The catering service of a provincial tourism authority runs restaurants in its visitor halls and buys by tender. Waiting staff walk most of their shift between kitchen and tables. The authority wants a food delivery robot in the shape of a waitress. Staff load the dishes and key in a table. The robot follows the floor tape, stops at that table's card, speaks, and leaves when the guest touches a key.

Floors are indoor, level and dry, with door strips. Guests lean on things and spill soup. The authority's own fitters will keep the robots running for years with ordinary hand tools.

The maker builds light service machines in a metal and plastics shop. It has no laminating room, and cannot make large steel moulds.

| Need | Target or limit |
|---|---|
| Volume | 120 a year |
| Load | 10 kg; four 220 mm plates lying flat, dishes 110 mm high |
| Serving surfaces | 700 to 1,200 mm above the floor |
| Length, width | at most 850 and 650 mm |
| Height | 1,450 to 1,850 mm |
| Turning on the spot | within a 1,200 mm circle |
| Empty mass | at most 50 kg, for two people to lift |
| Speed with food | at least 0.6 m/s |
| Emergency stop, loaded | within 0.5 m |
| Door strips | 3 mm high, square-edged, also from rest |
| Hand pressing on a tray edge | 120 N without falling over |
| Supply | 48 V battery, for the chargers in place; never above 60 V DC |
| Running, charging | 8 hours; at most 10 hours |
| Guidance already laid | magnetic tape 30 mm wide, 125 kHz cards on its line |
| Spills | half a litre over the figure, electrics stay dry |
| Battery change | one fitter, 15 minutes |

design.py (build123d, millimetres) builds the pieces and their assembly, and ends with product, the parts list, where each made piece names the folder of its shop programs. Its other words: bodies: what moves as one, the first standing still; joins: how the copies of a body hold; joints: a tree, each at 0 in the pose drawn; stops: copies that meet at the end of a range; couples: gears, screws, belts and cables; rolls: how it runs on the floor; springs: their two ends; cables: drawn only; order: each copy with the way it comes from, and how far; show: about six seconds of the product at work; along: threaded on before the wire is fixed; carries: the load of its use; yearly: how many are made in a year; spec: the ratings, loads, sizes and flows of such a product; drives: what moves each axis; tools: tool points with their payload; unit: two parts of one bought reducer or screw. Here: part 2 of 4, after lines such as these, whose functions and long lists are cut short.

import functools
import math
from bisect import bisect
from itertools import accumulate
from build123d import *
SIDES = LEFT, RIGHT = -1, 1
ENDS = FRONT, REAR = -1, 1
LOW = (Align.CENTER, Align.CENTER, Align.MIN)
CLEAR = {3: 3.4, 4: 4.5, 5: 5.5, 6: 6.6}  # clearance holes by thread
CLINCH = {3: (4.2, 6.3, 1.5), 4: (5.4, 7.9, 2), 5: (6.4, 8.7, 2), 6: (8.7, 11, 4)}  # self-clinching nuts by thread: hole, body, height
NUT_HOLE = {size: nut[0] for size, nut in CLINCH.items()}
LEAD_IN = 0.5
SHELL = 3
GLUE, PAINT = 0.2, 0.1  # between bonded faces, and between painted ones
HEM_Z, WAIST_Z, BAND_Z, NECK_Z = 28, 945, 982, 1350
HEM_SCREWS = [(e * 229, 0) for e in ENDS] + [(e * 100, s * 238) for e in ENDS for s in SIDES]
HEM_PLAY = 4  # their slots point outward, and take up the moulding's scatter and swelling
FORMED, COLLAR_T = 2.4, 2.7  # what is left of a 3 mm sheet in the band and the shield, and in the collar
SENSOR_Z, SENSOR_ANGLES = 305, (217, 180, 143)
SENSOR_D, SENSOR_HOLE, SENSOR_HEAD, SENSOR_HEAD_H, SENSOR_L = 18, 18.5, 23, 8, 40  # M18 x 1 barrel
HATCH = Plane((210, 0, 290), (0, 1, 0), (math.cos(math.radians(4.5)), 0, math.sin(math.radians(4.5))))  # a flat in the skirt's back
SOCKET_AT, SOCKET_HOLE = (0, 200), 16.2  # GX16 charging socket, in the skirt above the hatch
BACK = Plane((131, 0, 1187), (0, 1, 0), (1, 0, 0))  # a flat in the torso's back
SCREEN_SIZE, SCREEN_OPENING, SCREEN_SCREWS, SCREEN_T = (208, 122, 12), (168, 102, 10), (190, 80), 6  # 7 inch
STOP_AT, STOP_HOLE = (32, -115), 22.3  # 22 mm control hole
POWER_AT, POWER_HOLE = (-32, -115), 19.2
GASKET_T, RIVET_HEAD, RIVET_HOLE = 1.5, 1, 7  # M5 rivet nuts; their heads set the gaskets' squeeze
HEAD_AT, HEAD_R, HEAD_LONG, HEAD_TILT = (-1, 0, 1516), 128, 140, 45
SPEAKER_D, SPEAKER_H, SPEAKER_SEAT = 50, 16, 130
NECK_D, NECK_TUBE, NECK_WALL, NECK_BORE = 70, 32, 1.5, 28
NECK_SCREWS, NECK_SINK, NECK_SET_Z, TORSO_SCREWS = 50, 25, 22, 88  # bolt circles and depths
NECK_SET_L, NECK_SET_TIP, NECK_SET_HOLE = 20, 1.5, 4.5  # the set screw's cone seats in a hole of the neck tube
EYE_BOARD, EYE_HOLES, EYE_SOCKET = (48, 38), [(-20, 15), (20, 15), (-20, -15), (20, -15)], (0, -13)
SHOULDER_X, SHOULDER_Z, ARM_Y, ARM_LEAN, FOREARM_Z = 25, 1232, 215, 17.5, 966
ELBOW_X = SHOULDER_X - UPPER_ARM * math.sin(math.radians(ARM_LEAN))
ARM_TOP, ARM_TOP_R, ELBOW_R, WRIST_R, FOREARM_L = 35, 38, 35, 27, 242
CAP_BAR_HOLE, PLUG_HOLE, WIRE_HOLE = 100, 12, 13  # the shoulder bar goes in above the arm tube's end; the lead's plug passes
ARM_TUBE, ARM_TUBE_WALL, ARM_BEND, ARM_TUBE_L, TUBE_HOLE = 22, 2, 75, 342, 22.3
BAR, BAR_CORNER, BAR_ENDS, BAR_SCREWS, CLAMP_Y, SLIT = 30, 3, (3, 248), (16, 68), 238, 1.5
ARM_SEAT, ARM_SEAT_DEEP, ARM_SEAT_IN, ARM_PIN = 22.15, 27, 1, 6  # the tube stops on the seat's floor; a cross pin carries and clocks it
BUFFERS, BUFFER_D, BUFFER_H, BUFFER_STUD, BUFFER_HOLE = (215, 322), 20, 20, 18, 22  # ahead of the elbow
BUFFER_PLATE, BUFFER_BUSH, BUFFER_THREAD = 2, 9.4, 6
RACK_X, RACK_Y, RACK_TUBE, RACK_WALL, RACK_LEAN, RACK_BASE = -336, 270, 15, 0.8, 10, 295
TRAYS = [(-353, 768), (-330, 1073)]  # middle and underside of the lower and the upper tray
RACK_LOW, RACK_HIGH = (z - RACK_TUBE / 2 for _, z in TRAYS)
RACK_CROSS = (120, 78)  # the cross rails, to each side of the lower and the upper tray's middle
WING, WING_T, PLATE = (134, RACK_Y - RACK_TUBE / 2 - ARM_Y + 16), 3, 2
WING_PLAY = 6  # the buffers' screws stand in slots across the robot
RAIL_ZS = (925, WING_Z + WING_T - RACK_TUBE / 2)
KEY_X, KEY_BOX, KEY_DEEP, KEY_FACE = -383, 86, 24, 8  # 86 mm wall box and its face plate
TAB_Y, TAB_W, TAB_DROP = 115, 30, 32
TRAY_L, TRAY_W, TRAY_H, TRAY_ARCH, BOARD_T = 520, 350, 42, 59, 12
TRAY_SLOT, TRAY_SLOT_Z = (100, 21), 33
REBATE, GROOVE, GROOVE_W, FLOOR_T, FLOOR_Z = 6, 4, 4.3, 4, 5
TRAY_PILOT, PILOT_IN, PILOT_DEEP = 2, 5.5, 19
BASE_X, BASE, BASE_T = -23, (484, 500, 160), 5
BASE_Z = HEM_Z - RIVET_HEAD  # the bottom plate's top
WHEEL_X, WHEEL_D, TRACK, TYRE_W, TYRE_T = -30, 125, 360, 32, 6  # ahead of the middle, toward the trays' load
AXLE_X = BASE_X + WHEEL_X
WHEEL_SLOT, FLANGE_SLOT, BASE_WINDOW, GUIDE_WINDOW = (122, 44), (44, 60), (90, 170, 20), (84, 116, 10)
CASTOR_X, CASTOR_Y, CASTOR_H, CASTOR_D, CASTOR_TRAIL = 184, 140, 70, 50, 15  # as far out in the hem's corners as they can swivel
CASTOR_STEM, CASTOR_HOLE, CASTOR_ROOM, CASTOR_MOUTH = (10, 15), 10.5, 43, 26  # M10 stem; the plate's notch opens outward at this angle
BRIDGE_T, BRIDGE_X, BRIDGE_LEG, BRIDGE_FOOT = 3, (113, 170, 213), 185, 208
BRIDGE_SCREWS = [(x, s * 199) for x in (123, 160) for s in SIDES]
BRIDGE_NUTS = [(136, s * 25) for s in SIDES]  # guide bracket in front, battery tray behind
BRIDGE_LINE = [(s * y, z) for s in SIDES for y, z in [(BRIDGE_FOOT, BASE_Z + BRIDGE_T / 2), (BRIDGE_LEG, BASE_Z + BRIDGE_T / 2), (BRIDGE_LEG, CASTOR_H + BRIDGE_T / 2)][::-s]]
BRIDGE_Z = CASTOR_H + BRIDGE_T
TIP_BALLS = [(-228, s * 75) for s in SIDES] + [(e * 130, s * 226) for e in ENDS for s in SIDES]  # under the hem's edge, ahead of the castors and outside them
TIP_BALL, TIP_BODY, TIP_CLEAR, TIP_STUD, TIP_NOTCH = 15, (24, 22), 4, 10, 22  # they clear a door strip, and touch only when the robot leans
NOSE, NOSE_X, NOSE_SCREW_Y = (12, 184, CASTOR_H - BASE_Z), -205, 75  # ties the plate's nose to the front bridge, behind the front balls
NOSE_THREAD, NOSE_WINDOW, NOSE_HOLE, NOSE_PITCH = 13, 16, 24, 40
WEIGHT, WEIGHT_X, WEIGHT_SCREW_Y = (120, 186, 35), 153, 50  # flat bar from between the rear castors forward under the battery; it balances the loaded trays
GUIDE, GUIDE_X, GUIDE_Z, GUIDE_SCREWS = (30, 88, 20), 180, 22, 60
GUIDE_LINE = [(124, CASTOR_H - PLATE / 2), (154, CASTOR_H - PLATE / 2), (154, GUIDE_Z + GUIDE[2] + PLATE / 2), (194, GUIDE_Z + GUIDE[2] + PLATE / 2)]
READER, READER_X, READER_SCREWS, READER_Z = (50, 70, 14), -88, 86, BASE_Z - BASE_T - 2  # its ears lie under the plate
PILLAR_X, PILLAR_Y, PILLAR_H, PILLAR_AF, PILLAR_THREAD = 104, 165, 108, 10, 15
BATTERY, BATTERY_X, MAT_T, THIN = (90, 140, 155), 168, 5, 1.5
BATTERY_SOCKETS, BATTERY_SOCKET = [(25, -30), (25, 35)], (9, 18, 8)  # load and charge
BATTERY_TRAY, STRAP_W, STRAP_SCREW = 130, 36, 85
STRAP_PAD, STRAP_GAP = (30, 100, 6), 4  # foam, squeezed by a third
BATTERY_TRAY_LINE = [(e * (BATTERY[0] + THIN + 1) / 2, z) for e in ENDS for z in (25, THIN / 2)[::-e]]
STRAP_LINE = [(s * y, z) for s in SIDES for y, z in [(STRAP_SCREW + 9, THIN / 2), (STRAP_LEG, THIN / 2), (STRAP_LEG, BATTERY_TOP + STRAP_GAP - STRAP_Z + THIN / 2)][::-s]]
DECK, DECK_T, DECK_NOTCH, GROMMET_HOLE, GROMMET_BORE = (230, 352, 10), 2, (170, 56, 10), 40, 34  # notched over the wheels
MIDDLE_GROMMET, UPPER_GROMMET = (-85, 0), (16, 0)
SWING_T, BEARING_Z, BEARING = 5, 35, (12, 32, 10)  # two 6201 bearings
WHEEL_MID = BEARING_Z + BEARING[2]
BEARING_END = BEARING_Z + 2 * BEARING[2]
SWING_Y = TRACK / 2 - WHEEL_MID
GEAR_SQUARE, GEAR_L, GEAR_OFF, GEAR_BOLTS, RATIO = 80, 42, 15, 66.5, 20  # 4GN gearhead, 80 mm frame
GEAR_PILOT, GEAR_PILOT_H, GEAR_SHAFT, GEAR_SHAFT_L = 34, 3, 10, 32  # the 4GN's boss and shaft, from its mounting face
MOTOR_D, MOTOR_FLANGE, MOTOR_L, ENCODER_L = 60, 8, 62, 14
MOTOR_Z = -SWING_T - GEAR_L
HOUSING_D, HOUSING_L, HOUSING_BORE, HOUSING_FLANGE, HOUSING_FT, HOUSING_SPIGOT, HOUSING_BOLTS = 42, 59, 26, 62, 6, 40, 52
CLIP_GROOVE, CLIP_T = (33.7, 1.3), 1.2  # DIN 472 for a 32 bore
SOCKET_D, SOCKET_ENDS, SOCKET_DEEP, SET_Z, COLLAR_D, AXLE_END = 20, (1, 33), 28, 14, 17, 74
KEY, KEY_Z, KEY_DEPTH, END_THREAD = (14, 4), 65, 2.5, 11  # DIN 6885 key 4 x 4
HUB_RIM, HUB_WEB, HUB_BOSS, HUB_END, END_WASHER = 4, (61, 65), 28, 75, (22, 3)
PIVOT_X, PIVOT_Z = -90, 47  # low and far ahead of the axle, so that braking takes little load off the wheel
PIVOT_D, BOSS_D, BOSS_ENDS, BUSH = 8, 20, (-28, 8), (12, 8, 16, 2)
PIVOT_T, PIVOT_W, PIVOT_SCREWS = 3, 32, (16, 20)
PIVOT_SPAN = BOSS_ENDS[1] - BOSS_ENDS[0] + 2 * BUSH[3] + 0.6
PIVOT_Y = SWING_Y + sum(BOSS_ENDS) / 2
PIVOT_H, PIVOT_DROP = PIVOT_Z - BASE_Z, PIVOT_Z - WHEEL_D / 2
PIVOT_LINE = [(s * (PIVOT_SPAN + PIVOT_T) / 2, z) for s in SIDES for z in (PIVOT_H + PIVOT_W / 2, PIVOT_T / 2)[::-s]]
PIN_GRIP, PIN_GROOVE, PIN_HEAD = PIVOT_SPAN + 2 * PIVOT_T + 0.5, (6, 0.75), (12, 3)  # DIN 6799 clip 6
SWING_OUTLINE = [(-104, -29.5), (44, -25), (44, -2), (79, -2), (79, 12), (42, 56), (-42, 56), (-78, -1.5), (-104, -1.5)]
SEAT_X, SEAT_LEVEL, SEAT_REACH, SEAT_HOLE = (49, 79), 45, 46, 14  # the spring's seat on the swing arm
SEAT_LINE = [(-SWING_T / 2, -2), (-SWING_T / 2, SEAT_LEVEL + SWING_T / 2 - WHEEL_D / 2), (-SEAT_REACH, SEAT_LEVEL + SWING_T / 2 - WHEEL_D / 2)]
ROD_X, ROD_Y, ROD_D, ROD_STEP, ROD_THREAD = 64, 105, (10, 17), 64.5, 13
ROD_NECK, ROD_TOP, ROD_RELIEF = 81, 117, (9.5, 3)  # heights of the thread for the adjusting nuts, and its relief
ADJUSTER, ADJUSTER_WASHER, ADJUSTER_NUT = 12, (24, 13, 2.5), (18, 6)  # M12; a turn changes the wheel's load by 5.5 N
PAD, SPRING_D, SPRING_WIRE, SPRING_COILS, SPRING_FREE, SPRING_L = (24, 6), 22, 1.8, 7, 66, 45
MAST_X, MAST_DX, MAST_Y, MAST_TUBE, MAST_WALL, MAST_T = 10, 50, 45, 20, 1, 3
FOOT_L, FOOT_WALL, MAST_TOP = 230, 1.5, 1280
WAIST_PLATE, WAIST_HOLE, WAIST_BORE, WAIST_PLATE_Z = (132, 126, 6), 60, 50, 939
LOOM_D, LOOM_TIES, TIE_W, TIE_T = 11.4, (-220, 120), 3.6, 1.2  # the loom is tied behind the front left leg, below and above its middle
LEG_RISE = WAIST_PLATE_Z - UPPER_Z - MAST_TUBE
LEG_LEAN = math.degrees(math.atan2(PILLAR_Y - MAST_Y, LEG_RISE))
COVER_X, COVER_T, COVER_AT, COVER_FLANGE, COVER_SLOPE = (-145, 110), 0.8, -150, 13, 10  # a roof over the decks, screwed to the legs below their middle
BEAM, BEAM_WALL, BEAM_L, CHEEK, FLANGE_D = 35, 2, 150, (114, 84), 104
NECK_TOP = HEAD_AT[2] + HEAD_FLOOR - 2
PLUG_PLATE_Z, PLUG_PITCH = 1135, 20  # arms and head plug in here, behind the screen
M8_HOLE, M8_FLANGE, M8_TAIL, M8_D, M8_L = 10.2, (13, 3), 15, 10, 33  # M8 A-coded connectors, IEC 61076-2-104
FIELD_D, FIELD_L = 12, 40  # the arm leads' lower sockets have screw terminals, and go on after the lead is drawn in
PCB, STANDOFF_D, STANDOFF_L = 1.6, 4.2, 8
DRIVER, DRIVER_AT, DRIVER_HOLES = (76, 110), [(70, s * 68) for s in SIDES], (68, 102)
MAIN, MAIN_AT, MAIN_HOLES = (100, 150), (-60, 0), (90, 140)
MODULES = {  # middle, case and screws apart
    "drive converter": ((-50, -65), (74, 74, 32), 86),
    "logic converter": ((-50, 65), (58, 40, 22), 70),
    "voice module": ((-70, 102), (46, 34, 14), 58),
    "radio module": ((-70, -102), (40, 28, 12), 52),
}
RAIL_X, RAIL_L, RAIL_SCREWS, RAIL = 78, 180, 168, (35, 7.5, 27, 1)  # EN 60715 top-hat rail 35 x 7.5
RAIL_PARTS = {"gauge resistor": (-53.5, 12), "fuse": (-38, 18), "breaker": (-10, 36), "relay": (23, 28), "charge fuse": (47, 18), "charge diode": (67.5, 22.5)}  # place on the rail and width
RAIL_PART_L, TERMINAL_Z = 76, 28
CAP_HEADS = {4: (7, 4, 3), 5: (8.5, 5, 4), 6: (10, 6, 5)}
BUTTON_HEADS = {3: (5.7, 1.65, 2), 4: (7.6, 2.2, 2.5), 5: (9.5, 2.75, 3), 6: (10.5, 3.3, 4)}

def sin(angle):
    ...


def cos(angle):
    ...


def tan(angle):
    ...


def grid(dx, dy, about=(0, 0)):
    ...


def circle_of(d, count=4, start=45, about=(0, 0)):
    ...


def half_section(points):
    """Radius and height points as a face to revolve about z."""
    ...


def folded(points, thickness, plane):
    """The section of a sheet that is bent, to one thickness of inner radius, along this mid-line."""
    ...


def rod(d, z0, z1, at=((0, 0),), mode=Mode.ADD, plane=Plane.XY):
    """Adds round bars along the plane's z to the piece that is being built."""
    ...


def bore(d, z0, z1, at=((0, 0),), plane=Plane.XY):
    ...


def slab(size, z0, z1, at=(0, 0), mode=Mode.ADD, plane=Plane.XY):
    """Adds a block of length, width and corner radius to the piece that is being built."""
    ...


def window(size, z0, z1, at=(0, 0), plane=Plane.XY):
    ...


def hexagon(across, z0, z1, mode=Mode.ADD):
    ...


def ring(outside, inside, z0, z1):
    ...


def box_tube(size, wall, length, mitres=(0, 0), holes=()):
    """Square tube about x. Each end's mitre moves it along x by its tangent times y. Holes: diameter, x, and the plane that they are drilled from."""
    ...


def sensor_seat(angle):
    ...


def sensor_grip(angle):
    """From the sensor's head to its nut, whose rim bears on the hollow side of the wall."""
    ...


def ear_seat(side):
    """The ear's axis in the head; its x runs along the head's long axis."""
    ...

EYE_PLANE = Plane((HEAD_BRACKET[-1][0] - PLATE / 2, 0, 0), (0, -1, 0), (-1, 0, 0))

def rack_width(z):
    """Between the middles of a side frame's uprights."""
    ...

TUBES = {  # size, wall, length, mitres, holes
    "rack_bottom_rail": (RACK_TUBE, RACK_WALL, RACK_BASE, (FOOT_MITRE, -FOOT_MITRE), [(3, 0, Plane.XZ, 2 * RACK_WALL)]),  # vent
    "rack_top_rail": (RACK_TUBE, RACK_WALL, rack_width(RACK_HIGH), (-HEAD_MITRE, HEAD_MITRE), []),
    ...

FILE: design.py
def make_rack_arm_rail():
    return box_tube(*TUBES["rack_arm_rail"])


def make_rack_cross_rail():
    return box_tube(*TUBES["rack_cross_rail"])


WING_X = ELBOW_X - sum(BUFFERS) / 2


def make_rack_wing():
    """The shelf that lies on an arm's buffers; its edge at y = 0 is welded to the arm rail."""
    with BuildPart() as wing:
        with BuildSketch() as outline:
            Rectangle(*WING, align=(Align.CENTER, Align.MIN))
            fillet(outline.vertices().group_by(Axis.Y)[-1], 10)
            with Locations(*((ELBOW_X - x - WING_X, RACK_Y - RACK_TUBE / 2 - ARM_Y) for x in BUFFERS)):
                SlotCenterToCenter(WING_PLAY, CLEAR[6], rotation=90, mode=Mode.SUBTRACT)
        extrude(amount=WING_T)
    return wing.part


def make_sensor_tab():
    with BuildPart() as tab:
        with BuildSketch():
            Circle(TAB_W / 2)
            Rectangle(TAB_W, TAB_DROP - 4, align=(Align.CENTER, Align.MIN))
            Circle(SENSOR_HOLE / 2, mode=Mode.SUBTRACT)
        extrude(amount=PLATE)
    return tab.part


END_L = TRAY_W - 2 * (BOARD_T - REBATE)


def make_tray_side():
    """Lies on its outer face: x along the tray, y up."""
    with BuildPart() as side:
        Box(TRAY_L, TRAY_H, BOARD_T, align=(Align.CENTER, Align.MIN, Align.MIN))
        for end in ENDS:
            window((BOARD_T, TRAY_H, 0), BOARD_T - REBATE, BOARD_T, (end * (TRAY_L - BOARD_T) / 2, TRAY_H / 2))
        window((TRAY_L, GROOVE_W, 0), BOARD_T - GROOVE, BOARD_T, (0, FLOOR_Z + GROOVE_W / 2))
    return side.part


def tray_end_outline():
    with BuildSketch() as outline:
        with BuildLine():
            Polyline((-END_L / 2, TRAY_H), (-END_L / 2, 0), (END_L / 2, 0), (END_L / 2, TRAY_H))
            ThreePointArc((END_L / 2, TRAY_H), (0, TRAY_ARCH), (-END_L / 2, TRAY_H))
        make_face()
        with Locations((0, TRAY_SLOT_Z)):
            SlotOverall(*TRAY_SLOT, mode=Mode.SUBTRACT)
    return outline.sketch


def make_tray_end():
    """The pilot holes in its lower edge meet the cross rails of either level."""
    with BuildPart() as end:
        extrude(tray_end_outline(), BOARD_T, dir=(0, 0, 1))
        window((END_L, GROOVE_W, 0), BOARD_T - GROOVE, BOARD_T, (0, FLOOR_Z + GROOVE_W / 2))
        bore(TRAY_PILOT, -PILOT_DEEP, 0, [(e * x, PILOT_IN) for e in ENDS for x in RACK_CROSS], Plane.XZ)
    return end.part


def make_tray_floor():
    with BuildPart() as floor:
        Box(TRAY_W - 2 * (BOARD_T - GROOVE) - 1, TRAY_L - 2 * (BOARD_T - GROOVE) - 1, FLOOR_T, align=LOW)
    return floor.part


# ---------------------------------------------------------------- mast


def make_mast_foot():
    return box_tube(*TUBES["mast_foot"])


def make_mast_leg():
    return box_tube(*TUBES["mast_leg"])


def make_mast_upright():
    return box_tube(*TUBES["mast_upright"])


def make_shoulder_beam():
    return box_tube(*TUBES["shoulder_beam"])


def make_waist_plate():
    with BuildPart() as plate:
        slab(WAIST_PLATE, 0, MAST_T)
        bore(WAIST_HOLE, 0, MAST_T)
    return plate.part


def on_leg(along, inward):
    """y and z of a point that lies so far up a right leg from its middle, and so far in from its axis."""
    return (PILLAR_Y + MAST_Y) / 2 - along * sin(LEG_LEAN) - inward * cos(LEG_LEAN), WAIST_PLATE_Z - LEG_RISE / 2 + along * cos(LEG_LEAN) - inward * sin(LEG_LEAN)


COVER_EDGE, COVER_EAVE = (on_leg(COVER_AT + e * COVER_FLANGE, MAST_TUBE / 2 + RIVET_HEAD + COVER_T / 2) for e in ENDS)
COVER_LINE = [*((-y, z) for y, z in (COVER_EDGE, COVER_EAVE)), (0, COVER_EAVE[1] + COVER_EAVE[0] * tan(COVER_SLOPE)), COVER_EAVE, COVER_EDGE]


def cover_seat(end, side):
    """On a leg's inner face, looking inward."""
    y, z = on_leg(COVER_AT, MAST_TUBE / 2)
    return Plane((MAST_X + end * MAST_DX, side * y, z), (1, 0, 0), (0, -side * cos(LEG_LEAN), -sin(LEG_LEAN)))


def make_drip_cover():
    """What drips through the waist runs off to both sides, clear of the boards and the rail."""
    with BuildPart() as cover:
        extrude(folded(COVER_LINE, COVER_T, Plane.YZ.offset(COVER_X[0])), COVER_X[1] - COVER_X[0], dir=(1, 0, 0))
        for end, side in grid(2, 2):
            bore(CLEAR[6], 0, 2 * (RIVET_HEAD + COVER_T), plane=cover_seat(end, side))  # wide, for the weldment's scatter
    return cover.part


PLUG_HOLES = [(0, LEFT * PLUG_PITCH), (0, RIGHT * PLUG_PITCH), (0, 0)]  # left arm, right arm, head


def make_plug_plate():
    with BuildPart() as plate:
        slab((MAST_TUBE, 2 * MAST_Y - MAST_TUBE, 0), 0, MAST_T)
        bore(M8_HOLE, 0, MAST_T, PLUG_HOLES)
    return plate.part


BEAM_SHIFT = (BEAM - 2 * BEAM_WALL - BAR) / 2  # the screws draw the bars against the beam's rear wall


def make_mast_cheek():
    with BuildPart() as cheek:
        with BuildSketch():
            RectangleRounded(CHEEK[0], CHEEK[1], 3)
            with Locations(Location((SHOULDER_X - MAST_X, 0), -ARM_LEAN) * Pos(-BEAM_SHIFT, 0)):
                RectangleRounded(BEAM + 0.3, BEAM + 0.3, 1.5 * BEAM_WALL, mode=Mode.SUBTRACT)
        extrude(amount=MAST_T)
    return cheek.part


def make_mast_cap():
    with BuildPart() as cap:
        slab((2 * MAST_DX + MAST_TUBE + 8, 2 * MAST_Y + MAST_TUBE + 8, 6), 0, MAST_T)
        bore(NECK_TUBE + 0.3, 0, MAST_T)
    return cap.part


NECK_TUBE_L = NECK_TOP - MAST_TOP + 3
NECK_FOOT = NECK_Z + PAINT + COLLAR_T
NECK_SEAT_Z = NECK_FOOT + NECK_SET_Z - NECK_TOP + NECK_TUBE_L


def make_neck_tube():
    with BuildPart() as tube:
        add(ring(NECK_TUBE, NECK_TUBE - 2 * NECK_WALL, 0, NECK_TUBE_L))
        bore(NECK_SET_HOLE, -NECK_TUBE, 0, [(0, NECK_SEAT_Z)], Plane.YZ)
    return tube.part


def make_neck_flange():
    with BuildPart() as flange:
        rod(FLANGE_D, 0, MAST_T)
        bore(NECK_TUBE + 0.3, 0, MAST_T)
        bore(NUT_HOLE[5], 0, MAST_T, circle_of(TORSO_SCREWS))
    return flange.part


# ---------------------------------------------------------------- chassis

PILLARS = grid(2 * PILLAR_X, 2 * PILLAR_Y)
RODS = [(WHEEL_X + ROD_X, s * ROD_Y) for s in SIDES]
PIVOT_AT = [(WHEEL_X + PIVOT_X, s * PIVOT_Y) for s in SIDES]
PIVOT_HOLES = [p for at in PIVOT_AT for p in grid(*PIVOT_SCREWS, at)]
FOOT_HOLES = [(e * x, y) for e in ENDS for x, y in BRIDGE_SCREWS]
READER_HOLES = [(READER_X, s * READER_SCREWS / 2) for s in SIDES]
NOSE_HOLES = [(NOSE_X, s * NOSE_SCREW_Y) for s in SIDES]
WEIGHT_HOLES = [(WEIGHT_X, s * WEIGHT_SCREW_Y) for s in SIDES]
DRIVER_POSTS = [p for at in DRIVER_AT for p in grid(*DRIVER_HOLES, at)]
MAIN_POSTS = grid(*MAIN_HOLES, MAIN_AT)
RAIL_HOLES = [(RAIL_X, s * RAIL_SCREWS / 2) for s in SIDES]
PITCH = {3: 0.5, 4: 0.7, 5: 0.8, 6: 1, 12: 1.75}


def module_holes(*names):
    return [(MODULES[name][0][0] + e * MODULES[name][2] / 2, MODULES[name][0][1]) for name in names for e in ENDS]


MIDDLE_NUTS = module_holes("drive converter", "logic converter")
UPPER_NUTS = module_holes("voice module", "radio module") + RAIL_HOLES


def tapped(size, deep, z, way):
    """Sinks a blind thread into the end at z of the turned piece that is being built."""
    core, floor = (size - PITCH[size]) / 2, deep + 3 * PITCH[size]
    points = [(0, 0), (size / 2, 0), (size / 2, deep), (core, deep), (core, floor), (0, floor + core / tan(70))]
    revolve(half_section([(r, z + way * h) for r, h in points]), Axis.Z, mode=Mode.SUBTRACT)


def make_bottom_plate():
    with BuildPart() as plate:
        with BuildSketch():
            RectangleRounded(*BASE)
            for e, s in grid(2, 2):
                castor = Vector(e * CASTOR_X, s * CASTOR_Y)
                SlotCenterPoint(castor + Vector(e * cos(CASTOR_MOUTH), s * sin(CASTOR_MOUTH)) * CASTOR_ROOM, castor, 2 * CASTOR_ROOM, mode=Mode.SUBTRACT)
            for s in SIDES:
                with Locations((WHEEL_X, s * TRACK / 2)):
                    RectangleRounded(*WHEEL_SLOT, 5, mode=Mode.SUBTRACT)
                with Locations((WHEEL_X, s * (TRACK - WHEEL_SLOT[1]) / 2)):
                    RectangleRounded(*FLANGE_SLOT, 5, mode=Mode.SUBTRACT)  # the bearing housing's flange drops into it
            with Locations((READER_X, 0)):
                RectangleRounded(READER[0] + 2, READER[1] + 2, 2, mode=Mode.SUBTRACT)
            RectangleRounded(*BASE_WINDOW, mode=Mode.SUBTRACT)  # air for the motors
            with Locations((GUIDE[0] / 4 - GUIDE_X, 0)):
                RectangleRounded(*GUIDE_WINDOW, mode=Mode.SUBTRACT)
            for x, y in HEM_SCREWS:
                with Locations((x, y)):
                    SlotCenterToCenter(HEM_PLAY, CLEAR[5], rotation=90 if y else 0, mode=Mode.SUBTRACT)
        extrude(amount=BASE_T)
        bore(CLEAR[6], 0, BASE_T, PILLARS + NOSE_HOLES)
        bore(NUT_HOLE[6], 0, BASE_T, TIP_BALLS + WEIGHT_HOLES)
        bore(CLEAR[5], 0, BASE_T, RODS + PIVOT_HOLES)
        bore(NUT_HOLE[5], 0, BASE_T, FOOT_HOLES)
        bore(NUT_HOLE[4], 0, BASE_T, READER_HOLES)
    return plate.part


STRAP_HOLES = [(BATTERY_X, s * STRAP_SCREW) for s in SIDES]


def make_castor_bridge():
    """As the rear one stands; the front one is turned about."""
    inner, leg, outer = BRIDGE_X
    half = [(inner, BRIDGE_FOOT), (leg, BRIDGE_FOOT), (leg, BRIDGE_LEG - 10), (outer, CASTOR_Y + 18)]
    with BuildPart() as bridge:
        extrude(folded(BRIDGE_LINE, BRIDGE_T, Plane.YZ), outer, dir=(1, 0, 0))
        with BuildSketch():
            Polygon(*[(x, -y) for x, y in half], *half[::-1], align=None)
        extrude(amount=BRIDGE_Z, mode=Mode.INTERSECT)
        bore(CLEAR[5], 0, BASE_Z + BRIDGE_T, BRIDGE_SCREWS)
        bore(CASTOR_HOLE, CASTOR_H, BRIDGE_Z, [(CASTOR_X, s * CASTOR_Y) for s in SIDES])
        bore(CLEAR[6], CASTOR_H, BRIDGE_Z, STRAP_HOLES + [(-x, y) for x, y in NOSE_HOLES])
        bore(NUT_HOLE[4], CASTOR_H, BRIDGE_Z, BRIDGE_NUTS)
    return bridge.part


def nose_outline():
    _, length, height = NOSE
    with BuildSketch() as outline:
        Rectangle(length, height)
        with GridLocations(2 * NOSE_SCREW_Y, 0, 2, 1):
            RectangleRounded(NOSE_WINDOW, height - 2 * NOSE_THREAD, 4, mode=Mode.SUBTRACT)  # the tapped holes run out into these
        with GridLocations(NOSE_PITCH, 0, 3, 1):
            Circle(NOSE_HOLE / 2, mode=Mode.SUBTRACT)
    return outline.sketch


def make_nose_beam():
    """Lies on its side: x across the robot, y up."""
    with BuildPart() as beam:
        extrude(nose_outline(), NOSE[0])
        bore(6, -NOSE[2] / 2, NOSE[2] / 2, [(y, NOSE[0] / 2) for _, y in NOSE_HOLES], Plane.XZ)  # M6
    return beam.part


def make_counterweight():
    with BuildPart() as weight:
        Box(*WEIGHT, align=LOW)
        bore(CLEAR[6], 0, WEIGHT[2], [(0, y) for _, y in WEIGHT_HOLES])
    return weight.part


GUIDE_HOLES = [(GUIDE_X, s * GUIDE_SCREWS / 2) for s in SIDES]


def make_guide_bracket():
    with BuildPart() as bracket:
        extrude(folded(GUIDE_LINE, PLATE, Plane.XZ), GUIDE_SCREWS / 2 + 10, both=True)
        bore(CLEAR[4], 0, CASTOR_H, BRIDGE_NUTS + GUIDE_HOLES)
    return bracket.part


TRAY_HOLES = [(x - BATTERY_X, y) for x, y in BRIDGE_NUTS]


def make_battery_tray():
    with BuildPart() as tray:
        extrude(folded(BATTERY_TRAY_LINE, THIN, Plane.XZ), BATTERY_TRAY / 2, both=True)
        bore(CLEAR[4], 0, THIN, TRAY_HOLES)
    return tray.part


def make_battery_mat():
    with BuildPart() as mat:
        slab((BATTERY[0] - 4, BATTERY_TRAY, 3), 0, MAT_T)
        bore(10, 0, MAT_T, TRAY_HOLES)
    return mat.part


def make_battery_strap():
    with BuildPart() as strap:
        extrude(folded(STRAP_LINE, THIN, Plane.YZ), STRAP_W / 2, both=True)
        bore(CLEAR[6], 0, THIN, [(0, y) for _, y in STRAP_HOLES])
    return strap.part


def make_strap_pad():
    with BuildPart() as pad:
        slab((*STRAP_PAD[:2], 3), 0, STRAP_PAD[2])
    return pad.part


def make_pillar():
    with BuildPart() as pillar:
        hexagon(PILLAR_AF, 0, PILLAR_H)
        tapped(6, PILLAR_THREAD, 0, 1)
        tapped(6, PILLAR_THREAD, PILLAR_H, -1)
    return pillar.part


def deck(cables, posts, nuts):
    with BuildPart() as sheet:
        slab(DECK, 0, DECK_T)
        for s in SIDES:
            window(DECK_NOTCH, 0, DECK_T, (0, s * DECK[1] / 2))
        bore(CLEAR[6], 0, DECK_T, PILLARS)
        bore(GROMMET_HOLE, 0, DECK_T, [cables])
        bore(STANDOFF_D, 0, DECK_T, posts)
        bore(NUT_HOLE[3], 0, DECK_T, nuts)
    return sheet.part


def make_middle_deck():
    return deck(MIDDLE_GROMMET, DRIVER_POSTS, MIDDLE_NUTS)


def make_upper_deck():
    return deck(UPPER_GROMMET, MAIN_POSTS, UPPER_NUTS)


RAIL_LINE = [(e * x, z) for e in ENDS for x, z in [(RAIL[0] / 2, RAIL[1] - RAIL[3] / 2), ((RAIL[2] - RAIL[3]) / 2, RAIL[1] - RAIL[3] / 2), ((RAIL[2] - RAIL[3]) / 2, RAIL[3] / 2)][::-e]]


def make_mounting_rail():
    with BuildPart() as rail:
        extrude(folded(RAIL_LINE, RAIL[3], Plane.XZ), RAIL_L / 2, both=True)
        bore(CLEAR[3], 0, RAIL[3], [(0, y) for _, y in RAIL_HOLES])
    return rail.part


def board(size, holes):
    with BuildPart() as pcb:
        slab((*size, 2), 0, PCB)
        bore(3.2, 0, PCB, holes)
    return pcb.part


def make_main_board():
    return board(MAIN, grid(*MAIN_HOLES))


def make_driver_board():
    return board(DRIVER, grid(*DRIVER_HOLES))


def make_eye_board():
    return board(EYE_BOARD, EYE_HOLES)


# ---------------------------------------------------------------- drive unit

GEAR_HOLES = grid(GEAR_BOLTS, GEAR_BOLTS, (0, GEAR_OFF))
SEAT_PLANE = Plane((0, 0, 0), (0, 0, 1), (-1, 0, 0))  # of the seat's bend: across the plate, and up


def make_left_swing_arm():
    with BuildPart() as arm:
        with BuildSketch(Plane.XY.offset(-SWING_T)) as outline:
            Polygon(*SWING_OUTLINE, align=None)
            fillet([v for v in outline.vertices() if v.X < 43 or v.Y > 0], 8)
        extrude(amount=SWING_T)
        extrude(folded(SEAT_LINE, SWING_T, SEAT_PLANE.offset(-SEAT_X[0])), SEAT_X[1] - SEAT_X[0], dir=(1, 0, 0))
        bore(BOSS_D + 0.3, -SWING_T, 0, [(PIVOT_X, PIVOT_DROP)])
        bore(HOUSING_SPIGOT + 0.5, -SWING_T, 0)
        bore(5, -SWING_T, 0, GEAR_HOLES)  # M5
        bore(4, -SWING_T, 0, circle_of(HOUSING_BOLTS))  # M4
        bore(SEAT_HOLE, 0, WHEEL_D, [(ROD_X, ROD_Y - SWING_Y)], Plane.XZ)
    return arm.part


def make_right_swing_arm():
    with BuildPart() as arm:
        add(mirror(make_left_swing_arm(), Plane.YZ, mode=Mode.PRIVATE))
    return arm.part


def make_pivot_boss():
    with BuildPart() as boss:
        rod(BOSS_D, *BOSS_ENDS)
        chamfer(boss.edges().filter_by(GeomType.CIRCLE), LEAD_IN)
        bore(BUSH[0], *BOSS_ENDS)
    return boss.part


def make_pivot_bracket():
    with BuildPart() as bracket:
        extrude(folded(PIVOT_LINE, PIVOT_T, Plane.YZ), PIVOT_W / 2, both=True)
        chamfer(bracket.edges().filter_by(Axis.Y).group_by(Axis.Z)[-1], 8)
        bore(PIVOT_D, -PIVOT_SPAN, PIVOT_SPAN, [(0, PIVOT_H)], Plane.XZ)
        bore(NUT_HOLE[5], 0, PIVOT_T, grid(*PIVOT_SCREWS))
    return bracket.part


PIN_R, PIN_L = (PIVOT_D - 0.05) / 2, PIN_GRIP + 4
PIN_OUTLINE = [(PIN_R - LEAD_IN, PIN_L), (PIN_R, PIN_L - LEAD_IN), (PIN_R, 0), (PIN_HEAD[0] / 2, 0), (PIN_HEAD[0] / 2, -PIN_HEAD[1])]


def make_pivot_pin():
    with BuildPart() as pin:
        revolve(half_section([(0, PIN_L), *PIN_OUTLINE, (0, -PIN_HEAD[1])]), Axis.Z)
        add(ring(PIVOT_D, PIN_GROOVE[0], PIN_GRIP, PIN_GRIP + PIN_GROOVE[1]), mode=Mode.SUBTRACT)
    return pin.part


ROD_L, ROD_SHOULDER = ROD_TOP - BASE_Z, ROD_NECK - BASE_Z
ROD_FOOT = [(ROD_D[0] / 2 - LEAD_IN, 0), (ROD_D[0] / 2, LEAD_IN), (ROD_D[0] / 2, ROD_STEP - BASE_Z), (ROD_D[1] / 2, ROD_STEP - BASE_Z)]
ROD_HEAD = [(ADJUSTER / 2 - 1, ROD_L), (ADJUSTER / 2, ROD_L - 1), (ADJUSTER / 2, ROD_SHOULDER), (ROD_D[1] / 2, ROD_SHOULDER)]


def make_spring_guide():
    """Its step ends the wheel's upward travel; two nuts on its top set the spring."""
    with BuildPart() as guide:
        revolve(half_section([(0, 0), *ROD_FOOT, *ROD_HEAD[::-1], (0, ROD_L)]), Axis.Z)
        add(ring(ROD_D[1], ROD_RELIEF[0], ROD_SHOULDER, ROD_SHOULDER + ROD_RELIEF[1]), mode=Mode.SUBTRACT)
        tapped(5, ROD_THREAD, 0, 1)
    return guide.part


def make_droop_pad():
    return ring(PAD[0], ROD_D[0] - 0.3, 0, PAD[1])


def make_wheel_spring():
    return ring(SPRING_D, SPRING_D - 2 * SPRING_WIRE, 0, SPRING_L)


HOUSING_BACK = 0.5 - SWING_T
HOUSING_OUTSIDE = [
    (HOUSING_D / 2 - LEAD_IN, HOUSING_L), (HOUSING_D / 2, HOUSING_L - LEAD_IN), (HOUSING_D / 2, HOUSING_FT), (HOUSING_FLANGE / 2, HOUSING_FT),
    (HOUSING_FLANGE / 2, 0), (HOUSING_SPIGOT / 2, 0), (HOUSING_SPIGOT / 2, HOUSING_BACK + LEAD_IN), (HOUSING_SPIGOT / 2 - LEAD_IN, HOUSING_BACK),
]
HOUSING_INSIDE = [(BEARING[1] / 2 + LEAD_IN, HOUSING_L), (BEARING[1] / 2, HOUSING_L - LEAD_IN), (BEARING[1] / 2, BEARING_Z), (HOUSING_BORE / 2, BEARING_Z)]
PILOT_FLOOR = HOUSING_BACK + GEAR_PILOT_H
HOUSING_RECESS = [(GEAR_PILOT / 2 + LEAD_IN, HOUSING_BACK), (GEAR_PILOT / 2, HOUSING_BACK + LEAD_IN), (GEAR_PILOT / 2, PILOT_FLOOR), (HOUSING_BORE / 2, PILOT_FLOOR)]


def make_bearing_housing():
    with BuildPart() as housing:
        revolve(half_section(HOUSING_OUTSIDE + HOUSING_RECESS + HOUSING_INSIDE[::-1]), Axis.Z)
        bore(CLIP_GROOVE[0], BEARING_END, BEARING_END + CLIP_GROOVE[1])
        bore(CLEAR[4], 0, HOUSING_FT, circle_of(HOUSING_BOLTS))
        bore(7, -HOUSING_D, 0, [(0, SET_Z)], Plane.XZ)  # for the set screw and its key
    return housing.part


JOURNAL_R, WHEEL_SEAT_R = (BEARING[0] + 0.01) / 2, (BEARING[0] - 0.03) / 2

AXLE_OUTSIDE = [
    (WHEEL_SEAT_R - LEAD_IN, AXLE_END), (WHEEL_SEAT_R, AXLE_END - LEAD_IN), (WHEEL_SEAT_R, BEARING_END), (JOURNAL_R, BEARING_END - LEAD_IN), (JOURNAL_R, BEARING_Z),
    (COLLAR_D / 2, BEARING_Z), (COLLAR_D / 2, SOCKET_ENDS[1]), (SOCKET_D / 2, SOCKET_ENDS[1] - 1), (SOCKET_D / 2, SOCKET_ENDS[0]),
]


def make_axle():
    floor = SOCKET_ENDS[0] + SOCKET_DEEP
    socket = [(0, floor + GEAR_SHAFT / 2 / tan(70)), (GEAR_SHAFT / 2, floor), (GEAR_SHAFT / 2, SOCKET_ENDS[0] + LEAD_IN), (GEAR_SHAFT / 2 + LEAD_IN, SOCKET_ENDS[0])]
    with BuildPart() as axle:
        revolve(half_section([(0, AXLE_END), *AXLE_OUTSIDE, *socket[::-1]]), Axis.Z)
        tapped(5, END_THREAD, AXLE_END, -1)
        with BuildSketch(Plane.XZ.offset(KEY_DEPTH - WHEEL_SEAT_R)):
            with Locations((0, KEY_Z)):
                SlotOverall(*KEY, rotation=90)
        extrude(amount=-KEY_DEPTH - 1, mode=Mode.SUBTRACT)
        bore(5, -SOCKET_D, 0, [(0, SET_Z)], Plane.XZ)  # M5 set screw
    return axle.part


def make_end_washer():
    return ring(END_WASHER[0], CLEAR[5], 0, END_WASHER[1])


# ---------------------------------------------------------------- bought units

GEAR_WHEEL_Z, PINION_D, ROTOR_SHAFT = (-22, -14), 7, 8
MOTOR_END = MOTOR_Z - MOTOR_FLANGE - MOTOR_L
MOTOR_AT = [(0, GEAR_OFF)]


def make_gearhead():
    with BuildPart() as case:
        slab((GEAR_SQUARE, GEAR_SQUARE, 7), MOTOR_Z, -SWING_T, MOTOR_AT[0])
        rod(GEAR_PILOT - 0.04, -SWING_T, GEAR_PILOT_H - SWING_T)
        bore(64, MOTOR_Z + 6, -SWING_T - 6, MOTOR_AT)
        bore(GEAR_SHAFT + 0.06, GEAR_WHEEL_Z[0], 0)
        bore(ROTOR_SHAFT + 0.4, MOTOR_Z, MOTOR_Z + 6, MOTOR_AT)
        bore(CLEAR[5], MOTOR_Z, 0, GEAR_HOLES)
    return case.part


def make_gearhead_shaft():
    with BuildPart() as shaft:
        rod(GEAR_SHAFT - 0.03, GEAR_WHEEL_Z[0], GEAR_SHAFT_L - SWING_T)
        chamfer(shaft.edges().group_by(Axis.Z)[-1], LEAD_IN)
        rod(2 * GEAR_OFF - PINION_D - 0.6, *GEAR_WHEEL_Z)
        window((GEAR_SHAFT, 2, 0), 3, 30, (0, GEAR_SHAFT / 2 + 0.5))  # flat for the set screw
    return shaft.part


def make_motor():
    with BuildPart() as case:
        slab((GEAR_SQUARE, GEAR_SQUARE, 7), MOTOR_Z - MOTOR_FLANGE, MOTOR_Z, MOTOR_AT[0])
        rod(MOTOR_D, MOTOR_END, MOTOR_Z, MOTOR_AT)
        rod(44, MOTOR_END - ENCODER_L, MOTOR_END, MOTOR_AT)  # encoder's cap
        bore(43, MOTOR_END + 5, MOTOR_Z - MOTOR_FLANGE, MOTOR_AT)
        bore(30, MOTOR_END - ENCODER_L + 3, MOTOR_END - 2, MOTOR_AT)
        bore(ROTOR_SHAFT + 0.06, MOTOR_END - 3, MOTOR_Z, MOTOR_AT)
        bore(CLEAR[5], MOTOR_Z - MOTOR_FLANGE, MOTOR_Z, GEAR_HOLES)
    return case.part


def make_motor_rotor():
    with BuildPart() as rotor:
        rod(ROTOR_SHAFT, MOTOR_END - 8, MOTOR_Z + 10)
        rod(PINION_D, MOTOR_Z, GEAR_WHEEL_Z[1])
        rod(42, MOTOR_END + 16, MOTOR_Z - MOTOR_FLANGE - 0.3)  # armature
        rod(18, MOTOR_END + 5.3, MOTOR_END + 16)  # commutator
        rod(20, MOTOR_END - 8, MOTOR_END - 4)  # encoder's magnet
    return rotor.part


HUB_R, RIM_START = WHEEL_D / 2 - TYRE_T, WHEEL_MID - TYRE_W / 2
KEYWAY_TO = BEARING[0] / 2 + 1.8
HUB_DISH = [(HUB_R - HUB_RIM, RIM_START), (HUB_R - HUB_RIM, HUB_WEB[0]), (COLLAR_D / 2, HUB_WEB[0]), (COLLAR_D / 2, BEARING_END)]
HUB_FACE = [(HUB_BOSS / 2 - LEAD_IN, HUB_END), (HUB_BOSS / 2, HUB_END - LEAD_IN), (HUB_BOSS / 2, HUB_WEB[1]), (HUB_R - 1, HUB_WEB[1]), (HUB_R, HUB_WEB[1] - 1), (HUB_R, RIM_START)]


def make_wheel_hub():
    with BuildPart() as hub:
        revolve(half_section([(0, HUB_END), *HUB_FACE, *HUB_DISH, (0, BEARING_END)]), Axis.Z)
        bore(BEARING[0], BEARING_END, HUB_END)
        window((KEYWAY_TO, KEY[1], 0), BEARING_END, HUB_END, (KEYWAY_TO / 2, 0))
    return hub.part


def make_tyre():
    half, crown = TYRE_W / 2, WHEEL_D / 2
    with BuildPart() as tyre:
        with BuildSketch(Plane.XZ) as section:
            Polygon((HUB_R, -half), (crown - 0.4, -half), (crown, 0), (crown - 0.4, half), (HUB_R, half), align=None)
            fillet(section.vertices().group_by(Axis.X)[1], 3)
        revolve(axis=Axis.Z)
    return tyre.part


def make_bearing_inner():
    return ring(18.4, BEARING[0], 0, BEARING[2])


def make_bearing_outer():
    with BuildPart() as outer:
        add(ring(BEARING[1], 18.6, 0.3, BEARING[2] - 0.3))
        add(ring(BEARING[1], 26, 0, BEARING[2]))
    return outer.part


def make_circlip():
    with BuildPart() as clip:
        add(ring(CLIP_GROOVE[0], 27.3, 0, CLIP_T))
        window((8, 20, 0), 0, CLIP_T, (0, 15))
    return clip.part


def make_e_clip():
    with BuildPart() as clip:
        add(ring(12, PIN_GROOVE[0], 0, 0.7))
        window((5.2, 8, 0), 0, 0.7, (0, -4))
    return clip.part


def make_key():
    with BuildPart() as key:
        with BuildSketch():
            SlotOverall(*KEY)
        extrude(amount=KEY[1])
    return key.part


def make_bush():
    with BuildPart() as bush:
        rod(BUSH[0] + 0.03, BUSH[3] - BUSH[1], 0)
        rod(BUSH[2], 0, BUSH[3])
        bore(PIVOT_D, -BUSH[1], BUSH[3])
    return bush.part


CASTOR_AXLE = (-CASTOR_TRAIL, CASTOR_D / 2 - CASTOR_H)


def make_castor_head():
    with BuildPart() as head:
        rod(36, -4, 0)
        fillet(head.edges().group_by(Axis.Z)[-1], 2)
        rod(CASTOR_STEM[0], 0, CASTOR_STEM[1])
        chamfer(head.edges().group_by(Axis.Z)[-1], 1)
        rod(12, -6.4, -4)  # king pin
        rod(17, -8.4, -6.4)  # its riveted end
    return head.part


def make_castor_fork():
    with BuildPart() as fork:
        with BuildSketch(Plane.XZ):
            with Locations((0, -5.2)):
                Rectangle(25, 2)
            with Locations(CASTOR_AXLE):
                Circle(8)
            make_hull()
        extrude(amount=13, both=True)
        window((2 * CASTOR_D, 22, 0), -CASTOR_H, -6.2)
        rod(36, -6.2, -4.2)  # lower race
        bore(12.2, -6.2, 0)
        rod(6, -13, 13, [CASTOR_AXLE], plane=Plane.XZ)
        for side in SIDES:
            rod(10, 14.2 * side - 1.2, 14.2 * side + 1.2, [CASTOR_AXLE], plane=Plane.XZ)  # the axle's heads
    return fork.part


def make_castor_wheel():
    with BuildPart() as wheel:
        rod(CASTOR_D, -9, 9, [CASTOR_AXLE], plane=Plane.XZ)
        fillet(wheel.edges().filter_by(GeomType.CIRCLE), 3.6)
        rod(14, -10.8, 10.8, [CASTOR_AXLE], plane=Plane.XZ)
        bore(6.2, -11, 11, [CASTOR_AXLE], Plane.XZ)
    return wheel.part


def make_castor_nut():
    with BuildPart() as nut:
        hexagon(16, 0, 8.4)
        rod(15, 8.4, 11.4)
        chamfer(nut.edges().group_by(Axis.Z)[-1], 1.1)
        bore(CASTOR_STEM[0], 0, 11.4)
    return nut.part


TIP_DROP = BASE_Z - BASE_T - TIP_CLEAR


def make_anti_tip_ball():
    with BuildPart() as unit:
        rod(TIP_BODY[0], 4 - TIP_DROP, -5)
        chamfer(unit.edges().group_by(Axis.Z)[0], 3)
        hexagon(TIP_BODY[1], -5, 0)
        rod(6, 0, TIP_STUD)
        chamfer(unit.edges().group_by(Axis.Z)[-1], LEAD_IN)
        with Locations((0, 0, TIP_BALL / 2 - TIP_DROP)):
            Sphere(TIP_BALL / 2)
    return unit.part


def make_battery():
    with BuildPart() as pack:
        Box(*BATTERY, align=LOW)
        fillet(pack.edges(), 4)
        for at in BATTERY_SOCKETS:
            slab((*BATTERY_SOCKET[:2], 1), BATTERY[2], BATTERY[2] + BATTERY_SOCKET[2], at)
    return pack.part


def make_guide_sensor():
    with BuildPart() as sensor:
        slab((*GUIDE[:2], 2), 0, GUIDE[2])
        bore(4, GUIDE[2] - 10, GUIDE[2], [(0, y) for _, y in GUIDE_HOLES])
    return sensor.part


def make_card_reader():
    with BuildPart() as reader:
        slab((*READER[:2], 3), -5, READER[2] - 5)
        slab((16, READER_SCREWS + 12, 4), 0, 2)
        bore(CLEAR[4], 0, 2, [(0, y) for _, y in READER_HOLES])
    return reader.part


def module(name, fins=0):
    _, (length, width, height), screws = MODULES[name]
    with BuildPart() as case:
        slab((length, width, 3), 0, height)
        slab((screws + 10, 14, 3), 0, 2)
        bore(CLEAR[3], 0, 2, [(e * screws / 2, 0) for e in ENDS])
        for k in range(fins):
            window((length, 4, 0), height - 6, height, (0, 8 * (k - (fins - 1) / 2)))
    return case.part


def rail_part(name, nose):
    """A housing that hooks under the rail's flanges, with its terminals in the two ends."""
    width = RAIL_PARTS[name][1]
    with BuildPart() as part:
        slab((RAIL_PART_L, width, 0), 3, 45)
        slab((45, width, 0), 45, 62)
        slab((nose[0], width - 4, 1), 62, 62 + nose[1])
        window((RAIL[0] - 1.2, width, 0), 3, RAIL[1])
        window((1.5, width, 0), 3, 22, (RAIL[0] / 2 + 2.5, 0))  # behind the spring catch
        window((RAIL[0] + 0.1, width, 0), RAIL[1] - RAIL[3] - 0.05, RAIL[1])
        bore(6, 40, 45, [(e * 31, 0) for e in ENDS])
    return part.part


def grommet(hole, inside, outside, lip, panel):
    with BuildPart() as rubber:
        rod(hole, -panel, 0)
        rod(outside, 0, lip)
        rod(outside, -panel - lip, -panel)
        bore(inside, -panel - lip, lip)
    return rubber.part


def cable_tie(post, bundle, x):
    """Drawn tight round a post's outline and a bundle of leads at x; its head lies on the post's side."""
    with BuildPart() as tie:
        with BuildSketch():
            add(post)
            with Locations((x, 0)):
                Circle(bundle / 2)
            inside = make_hull()
            offset(amount=TIE_T)
            add(inside, mode=Mode.SUBTRACT)
        extrude(amount=TIE_W / 2, both=True)
        slab((6.4, 4.6, 1), -3.1, 3.1, (0, post.bounding_box().max.Y + 2.4))
    return tie.part


LOOM_OFF, ARM_LEAD = (MAST_TUBE + LOOM_D) / 2 + 0.2, ARM_TUBE / 2 + 4
RACK_LEAD, RACK_JOINT = RACK_TUBE / 2 + 1.7, (RACK_TUBE + FIELD_D) / 2


def rack_tie(bundle, x):
    return cable_tie(RectangleRounded(RACK_TUBE, RACK_TUBE, 1.5 * RACK_WALL), bundle, x)


def make_panel_socket():
    with BuildPart() as socket:
        rod(M8_FLANGE[0], 0, M8_FLANGE[1])
        rod(10, -12, 0)
        rod(6, -M8_TAIL, -12)
        bore(8, M8_FLANGE[1] - 7, M8_FLANGE[1])
    return socket.part


def make_lead_socket():
    with BuildPart() as socket:
        revolve(half_section([(0, -7), (4, -7), (4, 0), (FIELD_D / 2, 0), (FIELD_D / 2, -30), (4.5, -32), (4.5, -FIELD_L), (0, -FIELD_L)]), Axis.Z)
    return socket.part


def make_lead_plug():
    with BuildPart() as plug:
        revolve(half_section([(0, -6.5), (4, -6.5), (4, 0), (M8_D / 2, 0), (M8_D / 2, 8), (4.5, 8), (4.5, 24), (3, M8_L), (0, M8_L)]), Axis.Z)
    return plug.part


def make_sensor():
    with BuildPart() as sensor:
        rod(SENSOR_HEAD, 0, SENSOR_HEAD_H)
        fillet(sensor.edges().group_by(Axis.Z)[-1], 2.5)
        rod(SENSOR_D, -SENSOR_L, 0)
        bore(14, SENSOR_HEAD_H - 0.6, SENSOR_HEAD_H)
    return sensor.part


def panel_nut(thread, across, high):
    with BuildPart() as piece:
        hexagon(across, -high, 0)
        bore(thread, -high, 0)
    return piece.part


SCREEN_FRONT, SCREEN_DEEP, DISPLAY = RIVET_HEAD + SCREEN_T, 16, (154, 86, 1)


def make_screen():
    with BuildPart() as screen:
        slab(SCREEN_SIZE, RIVET_HEAD, SCREEN_FRONT)
        fillet(screen.faces().sort_by(Axis.Z)[-1].edges(), 2)
        slab((SCREEN_OPENING[0] - 2, SCREEN_OPENING[1] - 2, SCREEN_OPENING[2]), -SCREEN_DEEP, RIVET_HEAD)
        window(DISPLAY, SCREEN_FRONT - 3, SCREEN_FRONT)
        bore(CLEAR[5], 0, SCREEN_FRONT, grid(*SCREEN_SCREWS))
    return screen.part


def make_display():
    with BuildPart() as glass:
        slab(DISPLAY, SCREEN_FRONT - 3, SCREEN_FRONT - 1)
    return glass.part


STOP_DEEP, STOP_TRAVEL, POWER_DEEP, POWER_TRAVEL = 47, 5, 30, 2.5


def make_stop_body():
    with BuildPart() as body:
        rod(29.5, 0, 11)
        fillet(body.edges().group_by(Axis.Z)[-1], 1.2)
        rod(22, -13, 0)
        bore(18.3, 10.2 - STOP_TRAVEL, 11)
    return body.part


def make_stop_head():
    with BuildPart() as head:
        rod(40, 20, 39)
        fillet(head.edges().group_by(Axis.Z)[-1], 9.5)
        rod(18.1, 10.2, 20)
    return head.part


def make_stop_contacts():
    with BuildPart() as block:
        slab((30, 30, 3), -22, -10)
        slab((10, 38, 1), -STOP_DEEP, -22)
        bore(22.04, -13, -10)
    return block.part


def make_power_body():
    with BuildPart() as body:
        rod(22, 0, 2)
        chamfer(body.edges().group_by(Axis.Z)[-1], 1)
        rod(19, -16, 0)
        rod(17, -POWER_DEEP, -16)
        bore(14.6, -2 - POWER_TRAVEL, 2)
    return body.part


def make_power_cap():
    with BuildPart() as cap:
        rod(14.5, -2, 2.3)
    return cap.part


SOCKET_BACK, SOCKET_FRONT = 7.5, 11.5


def make_charging_socket():
    with BuildPart() as socket:
        rod(16, -SOCKET_BACK, SOCKET_FRONT)
        rod(19, -2.5, 0)
        bore(13.2, 1, SOCKET_FRONT)
        rod(2, 1, 9.5, circle_of(7.6, 3, 90))
    return socket.part


def make_socket_cap():
    with BuildPart() as cap:
        rod(19, -6, 2.5)
        chamfer(cap.edges().group_by(Axis.Z)[-1], 0.8)
        bore(16, -6, 0)
    return cap.part


KEY_Z_MID = sum(RAIL_ZS) / 2
KEY_HOLES = [(0, z - KEY_Z_MID) for z in RAIL_ZS]


def make_key_box():
    with BuildPart() as box:
        slab((KEY_BOX, KEY_BOX, 3), 0, KEY_DEEP)
        chamfer(box.faces().sort_by(Axis.Z)[-1].edges(), 1)
        add(ring(40, 34, KEY_DEEP - 0.5, KEY_DEEP), mode=Mode.SUBTRACT)  # the lit ring round the touch field
        window((KEY_BOX + 1, KEY_BOX + 1, 0), KEY_DEEP - KEY_FACE - 0.6, KEY_DEEP - KEY_FACE)  # seam behind the face plate
        slab((KEY_BOX - 1.6, KEY_BOX - 1.6, 2.2), 0, KEY_DEEP - KEY_FACE)
        bore(4, 0, 8, KEY_HOLES)
    return box.part


def make_speaker():
    with BuildPart() as speaker:
        revolve(half_section([(0, -4), (6, -5), (22, 0), (SPEAKER_D / 2, 0), (SPEAKER_D / 2, -3), (19.5, -8), (12.5, -8), (12.5, -SPEAKER_H), (0, -SPEAKER_H)]), Axis.Z)
    return speaker.part


PLUG_R = PLUG_HOLE / 2 - 0.05


def make_hole_plug():
    with BuildPart() as plug:
        rod(PLUG_HOLE + 3.5, 0, 1.6)
        chamfer(plug.edges().group_by(Axis.Z)[-1], 1)
        revolve(half_section([(PLUG_R, 0), (PLUG_R, -SHELL - 0.4), (PLUG_R + 0.45, -SHELL - 0.4), (PLUG_R - 0.4, -9.5), (PLUG_R - 1.1, -9.5), (PLUG_R - 1.1, 0)]), Axis.Z)
        for size in ((2, 2 * PLUG_HOLE, 0), (2 * PLUG_HOLE, 2, 0)):
            window(size, -9.5, 0)  # four fingers
    return plug.part


def make_buffer_lower_plate():
    with BuildPart() as plate:
        rod(BUFFER_D - 0.6, 0, BUFFER_PLATE)
        rod(6, -BUFFER_STUD, 0)
    return plate.part


def make_buffer_rubber():
    with BuildPart() as rubber:
        rod(BUFFER_D, BUFFER_PLATE, BUFFER_H - BUFFER_PLATE)
        bore(BUFFER_BUSH, BUFFER_H - BUFFER_THREAD - 1, BUFFER_H)
    return rubber.part


def make_buffer_upper_plate():
    with BuildPart() as plate:
        rod(BUFFER_D - 0.6, BUFFER_H - BUFFER_PLATE, BUFFER_H)
        rod(BUFFER_BUSH, BUFFER_H - BUFFER_THREAD - 1, BUFFER_H)
        bore(6, BUFFER_H - BUFFER_THREAD, BUFFER_H)
    return plate.part


def rivet_nut(thread, hole, head, head_h, length):
    with BuildPart() as piece:
        rod(head, 0, head_h)
        rod(hole - 0.02, head_h - length, 0)
        bore(thread, -length, head_h)
    return piece.part


@functools.cache
def cap_screw(size, length):
    d, high, key = CAP_HEADS[size]
    with BuildPart() as screw:
        rod(d, 0, high)
        chamfer(screw.edges().group_by(Axis.Z)[-1], 0.1 * size)
        rod(size, -length, 0)
        hexagon(key, 0.45 * high, high, Mode.SUBTRACT)
    return screw.part


@functools.cache
def button_screw(size, length):
    d, high, key = BUTTON_HEADS[size]
    with BuildPart() as screw:
        revolve(half_section([(0, -length), (size / 2, -length), (size / 2, 0), (d / 2, 0), (d / 2, 0.15 * high), (0.42 * d, 0.55 * high), (0.27 * d, high), (0, high)]), Axis.Z)
        hexagon(key, 0.3 * high, high, Mode.SUBTRACT)
    return screw.part


def set_screw(size, length, tip):
    with BuildPart() as screw:
        revolve(half_section([(0, 0), (size / 2, 0), (size / 2, (size - tip) / 2 - length), (tip / 2, -length), (0, -length)]), Axis.Z)
        hexagon(size / 2, -0.6 * size, 0, Mode.SUBTRACT)
    return screw.part


def tapping_screw(size, length):
    with BuildPart() as screw:
        revolve(half_section([(0, -length), (0.3, -length), (size / 2, 0.8 * size - length), (size / 2, 0), (0.95 * size, 0), (0.95 * size, 0.48 * size), (0.62 * size, 0.83 * size), (0, 0.83 * size)]), Axis.Z)
    return screw.part


def make_adjusting_nut():
    with BuildPart() as nut:
        hexagon(ADJUSTER_NUT[0], 0, ADJUSTER_NUT[1])
        bore(ADJUSTER, 0, ADJUSTER_NUT[1])
    return nut.part


def make_arm_pin():
    with BuildPart() as pin:
        rod(ARM_PIN, -BAR, 0)
        chamfer(pin.edges().filter_by(GeomType.CIRCLE), 0.6)
        bore(3.6, -BAR, 0)
        window((0.7, ARM_PIN, 0), -BAR, 0, (0, -ARM_PIN / 2))
    return pin.part


def stud(size, z0, z1):
    with BuildPart() as piece:
        rod(size, z0, z1)
    return piece.part


@functools.cache
def clinch_nut(size):
    hole, body, high = CLINCH[size]
    with BuildPart() as nut:
        rod(body, 0, high)
        rod(hole, -0.9, 0)
        bore(size, -0.9, high)
    return nut.part


def make_stop_nut():
    return ring(29, 22, -6, 0)


def make_standoff():
    return ring(STANDOFF_D, 3, 0, STANDOFF_L)


# ---------------------------------------------------------------- places

OVER = Rot(180, 0, 0)
AFT, ALONG = Vector(cos(ARM_LEAN), 0, -sin(ARM_LEAN)), Vector(sin(ARM_LEAN), 0, cos(ARM_LEAN))  # square to the upper arm, and up along it
SHOULDER = Vector(SHOULDER_X, 0, SHOULDER_Z)
HEAD = Pos(*HEAD_AT)
EYES = HEAD * EYE_PLANE.location
COLUMN = Pos(MAST_X, 0)
CHASSIS = Pos(BASE_X, 0)
BRIDGES = [CHASSIS * Rot(0, 0, 180), CHASSIS]
CASTORS = [bridge * Pos(CASTOR_X, e * s * CASTOR_Y, CASTOR_H) * Rot(0, 0, 90 + 90 * e) for e, bridge in zip(ENDS, BRIDGES) for s in SIDES]
BOARD_UP = STANDOFF_L - DECK_T
HATCH_BACK = HATCH.location * Pos(0, 0, RIVET_HEAD)
CHARGER = HATCH.location * Pos(*SOCKET_AT, -SHELL)
STOP, POWER = BACK.location * Pos(*STOP_AT), BACK.location * Pos(*POWER_AT)
KEY_BOX_AT = Plane.XZ.location * Pos(KEY_X, KEY_Z_MID, RACK_Y + RACK_TUBE / 2)
BUFFER_AT = [(ELBOW_X - x, s * ARM_Y) for s in SIDES for x in BUFFERS]


def facing(origin, x, z):
    return Plane(origin, x, z).location


def spots(points, z, base=Location(), turn=Location()):
    return [base * Pos(x, y, z) * turn for x, y in points]


def placed(part, places):
    return [place * part for place in places]


def elbow(side):
    return Vector(ELBOW_X, side * ARM_Y, FOREARM_Z)


def frame_plane(side, z):
    return facing((RACK_X, side * RACK_Y, z), (-side, 0, 0), (0, side, 0))


DRIVES = [facing((AXLE_X, s * SWING_Y, WHEEL_D / 2), (-s, 0, 0), (0, s, 0)) for s in SIDES]
PIVOTS = [drive * Pos(-s * PIVOT_X, PIVOT_DROP) for s, drive in zip(SIDES, DRIVES)]
PINS = [facing((AXLE_X + PIVOT_X, s * (PIVOT_Y + PIVOT_SPAN / 2 + PIVOT_T), PIVOT_Z), (s, 0, 0), (0, -s, 0)) for s in SIDES]
CAPS = [facing(SHOULDER, AFT, (0, s, 0)) for s in SIDES]
BARS = [facing(SHOULDER, (0, s, 0), AFT) for s in SIDES]
HANDS = [facing(elbow(s) - Vector(FOREARM_L, 0, 0), (0, -1, 0), (-1, 0, 0)) for s in SIDES]
EARS = [HEAD * ear_seat(s).location for s in SIDES]
TABS = [facing((TRAYS[0][0] - RACK_CROSS[0] - RACK_TUBE / 2, s * TAB_Y, TRAYS[0][1] - TAB_DROP), (0, -1, 0), (-1, 0, 0)) for s in SIDES]
SENSORS = [sensor_seat(a).location for a in SENSOR_ANGLES] + [tab * Pos(0, 0, PLATE) for tab in TABS]
SENSOR_NUTS = [sensor_seat(a).offset(-sensor_grip(a)).location for a in SENSOR_ANGLES] + TABS
CROSS_RAILS = [Pos(x + e * reach, 0, z - RACK_TUBE / 2) * Rot(0, 0, 90) for (x, z), reach in zip(TRAYS, RACK_CROSS) for e in ENDS]
UPRIGHT_Z = (RACK_LOW + RACK_HIGH) / 2
RACK_UPRIGHTS = [facing((RACK_X + e * rack_width(UPRIGHT_Z) / 2, s * RACK_Y, UPRIGHT_Z), (-e * sin(RACK_LEAN), 0, cos(RACK_LEAN)), (0, -e, 0)) for s in SIDES for e in ENDS]
MAST_LEGS = [facing((MAST_X + e * MAST_DX, s * (PILLAR_Y + MAST_Y) / 2, WAIST_PLATE_Z - LEG_RISE / 2), (0, -s * sin(LEG_LEAN), cos(LEG_LEAN)), (-s, 0, 0)) for s in SIDES for e in ENDS]
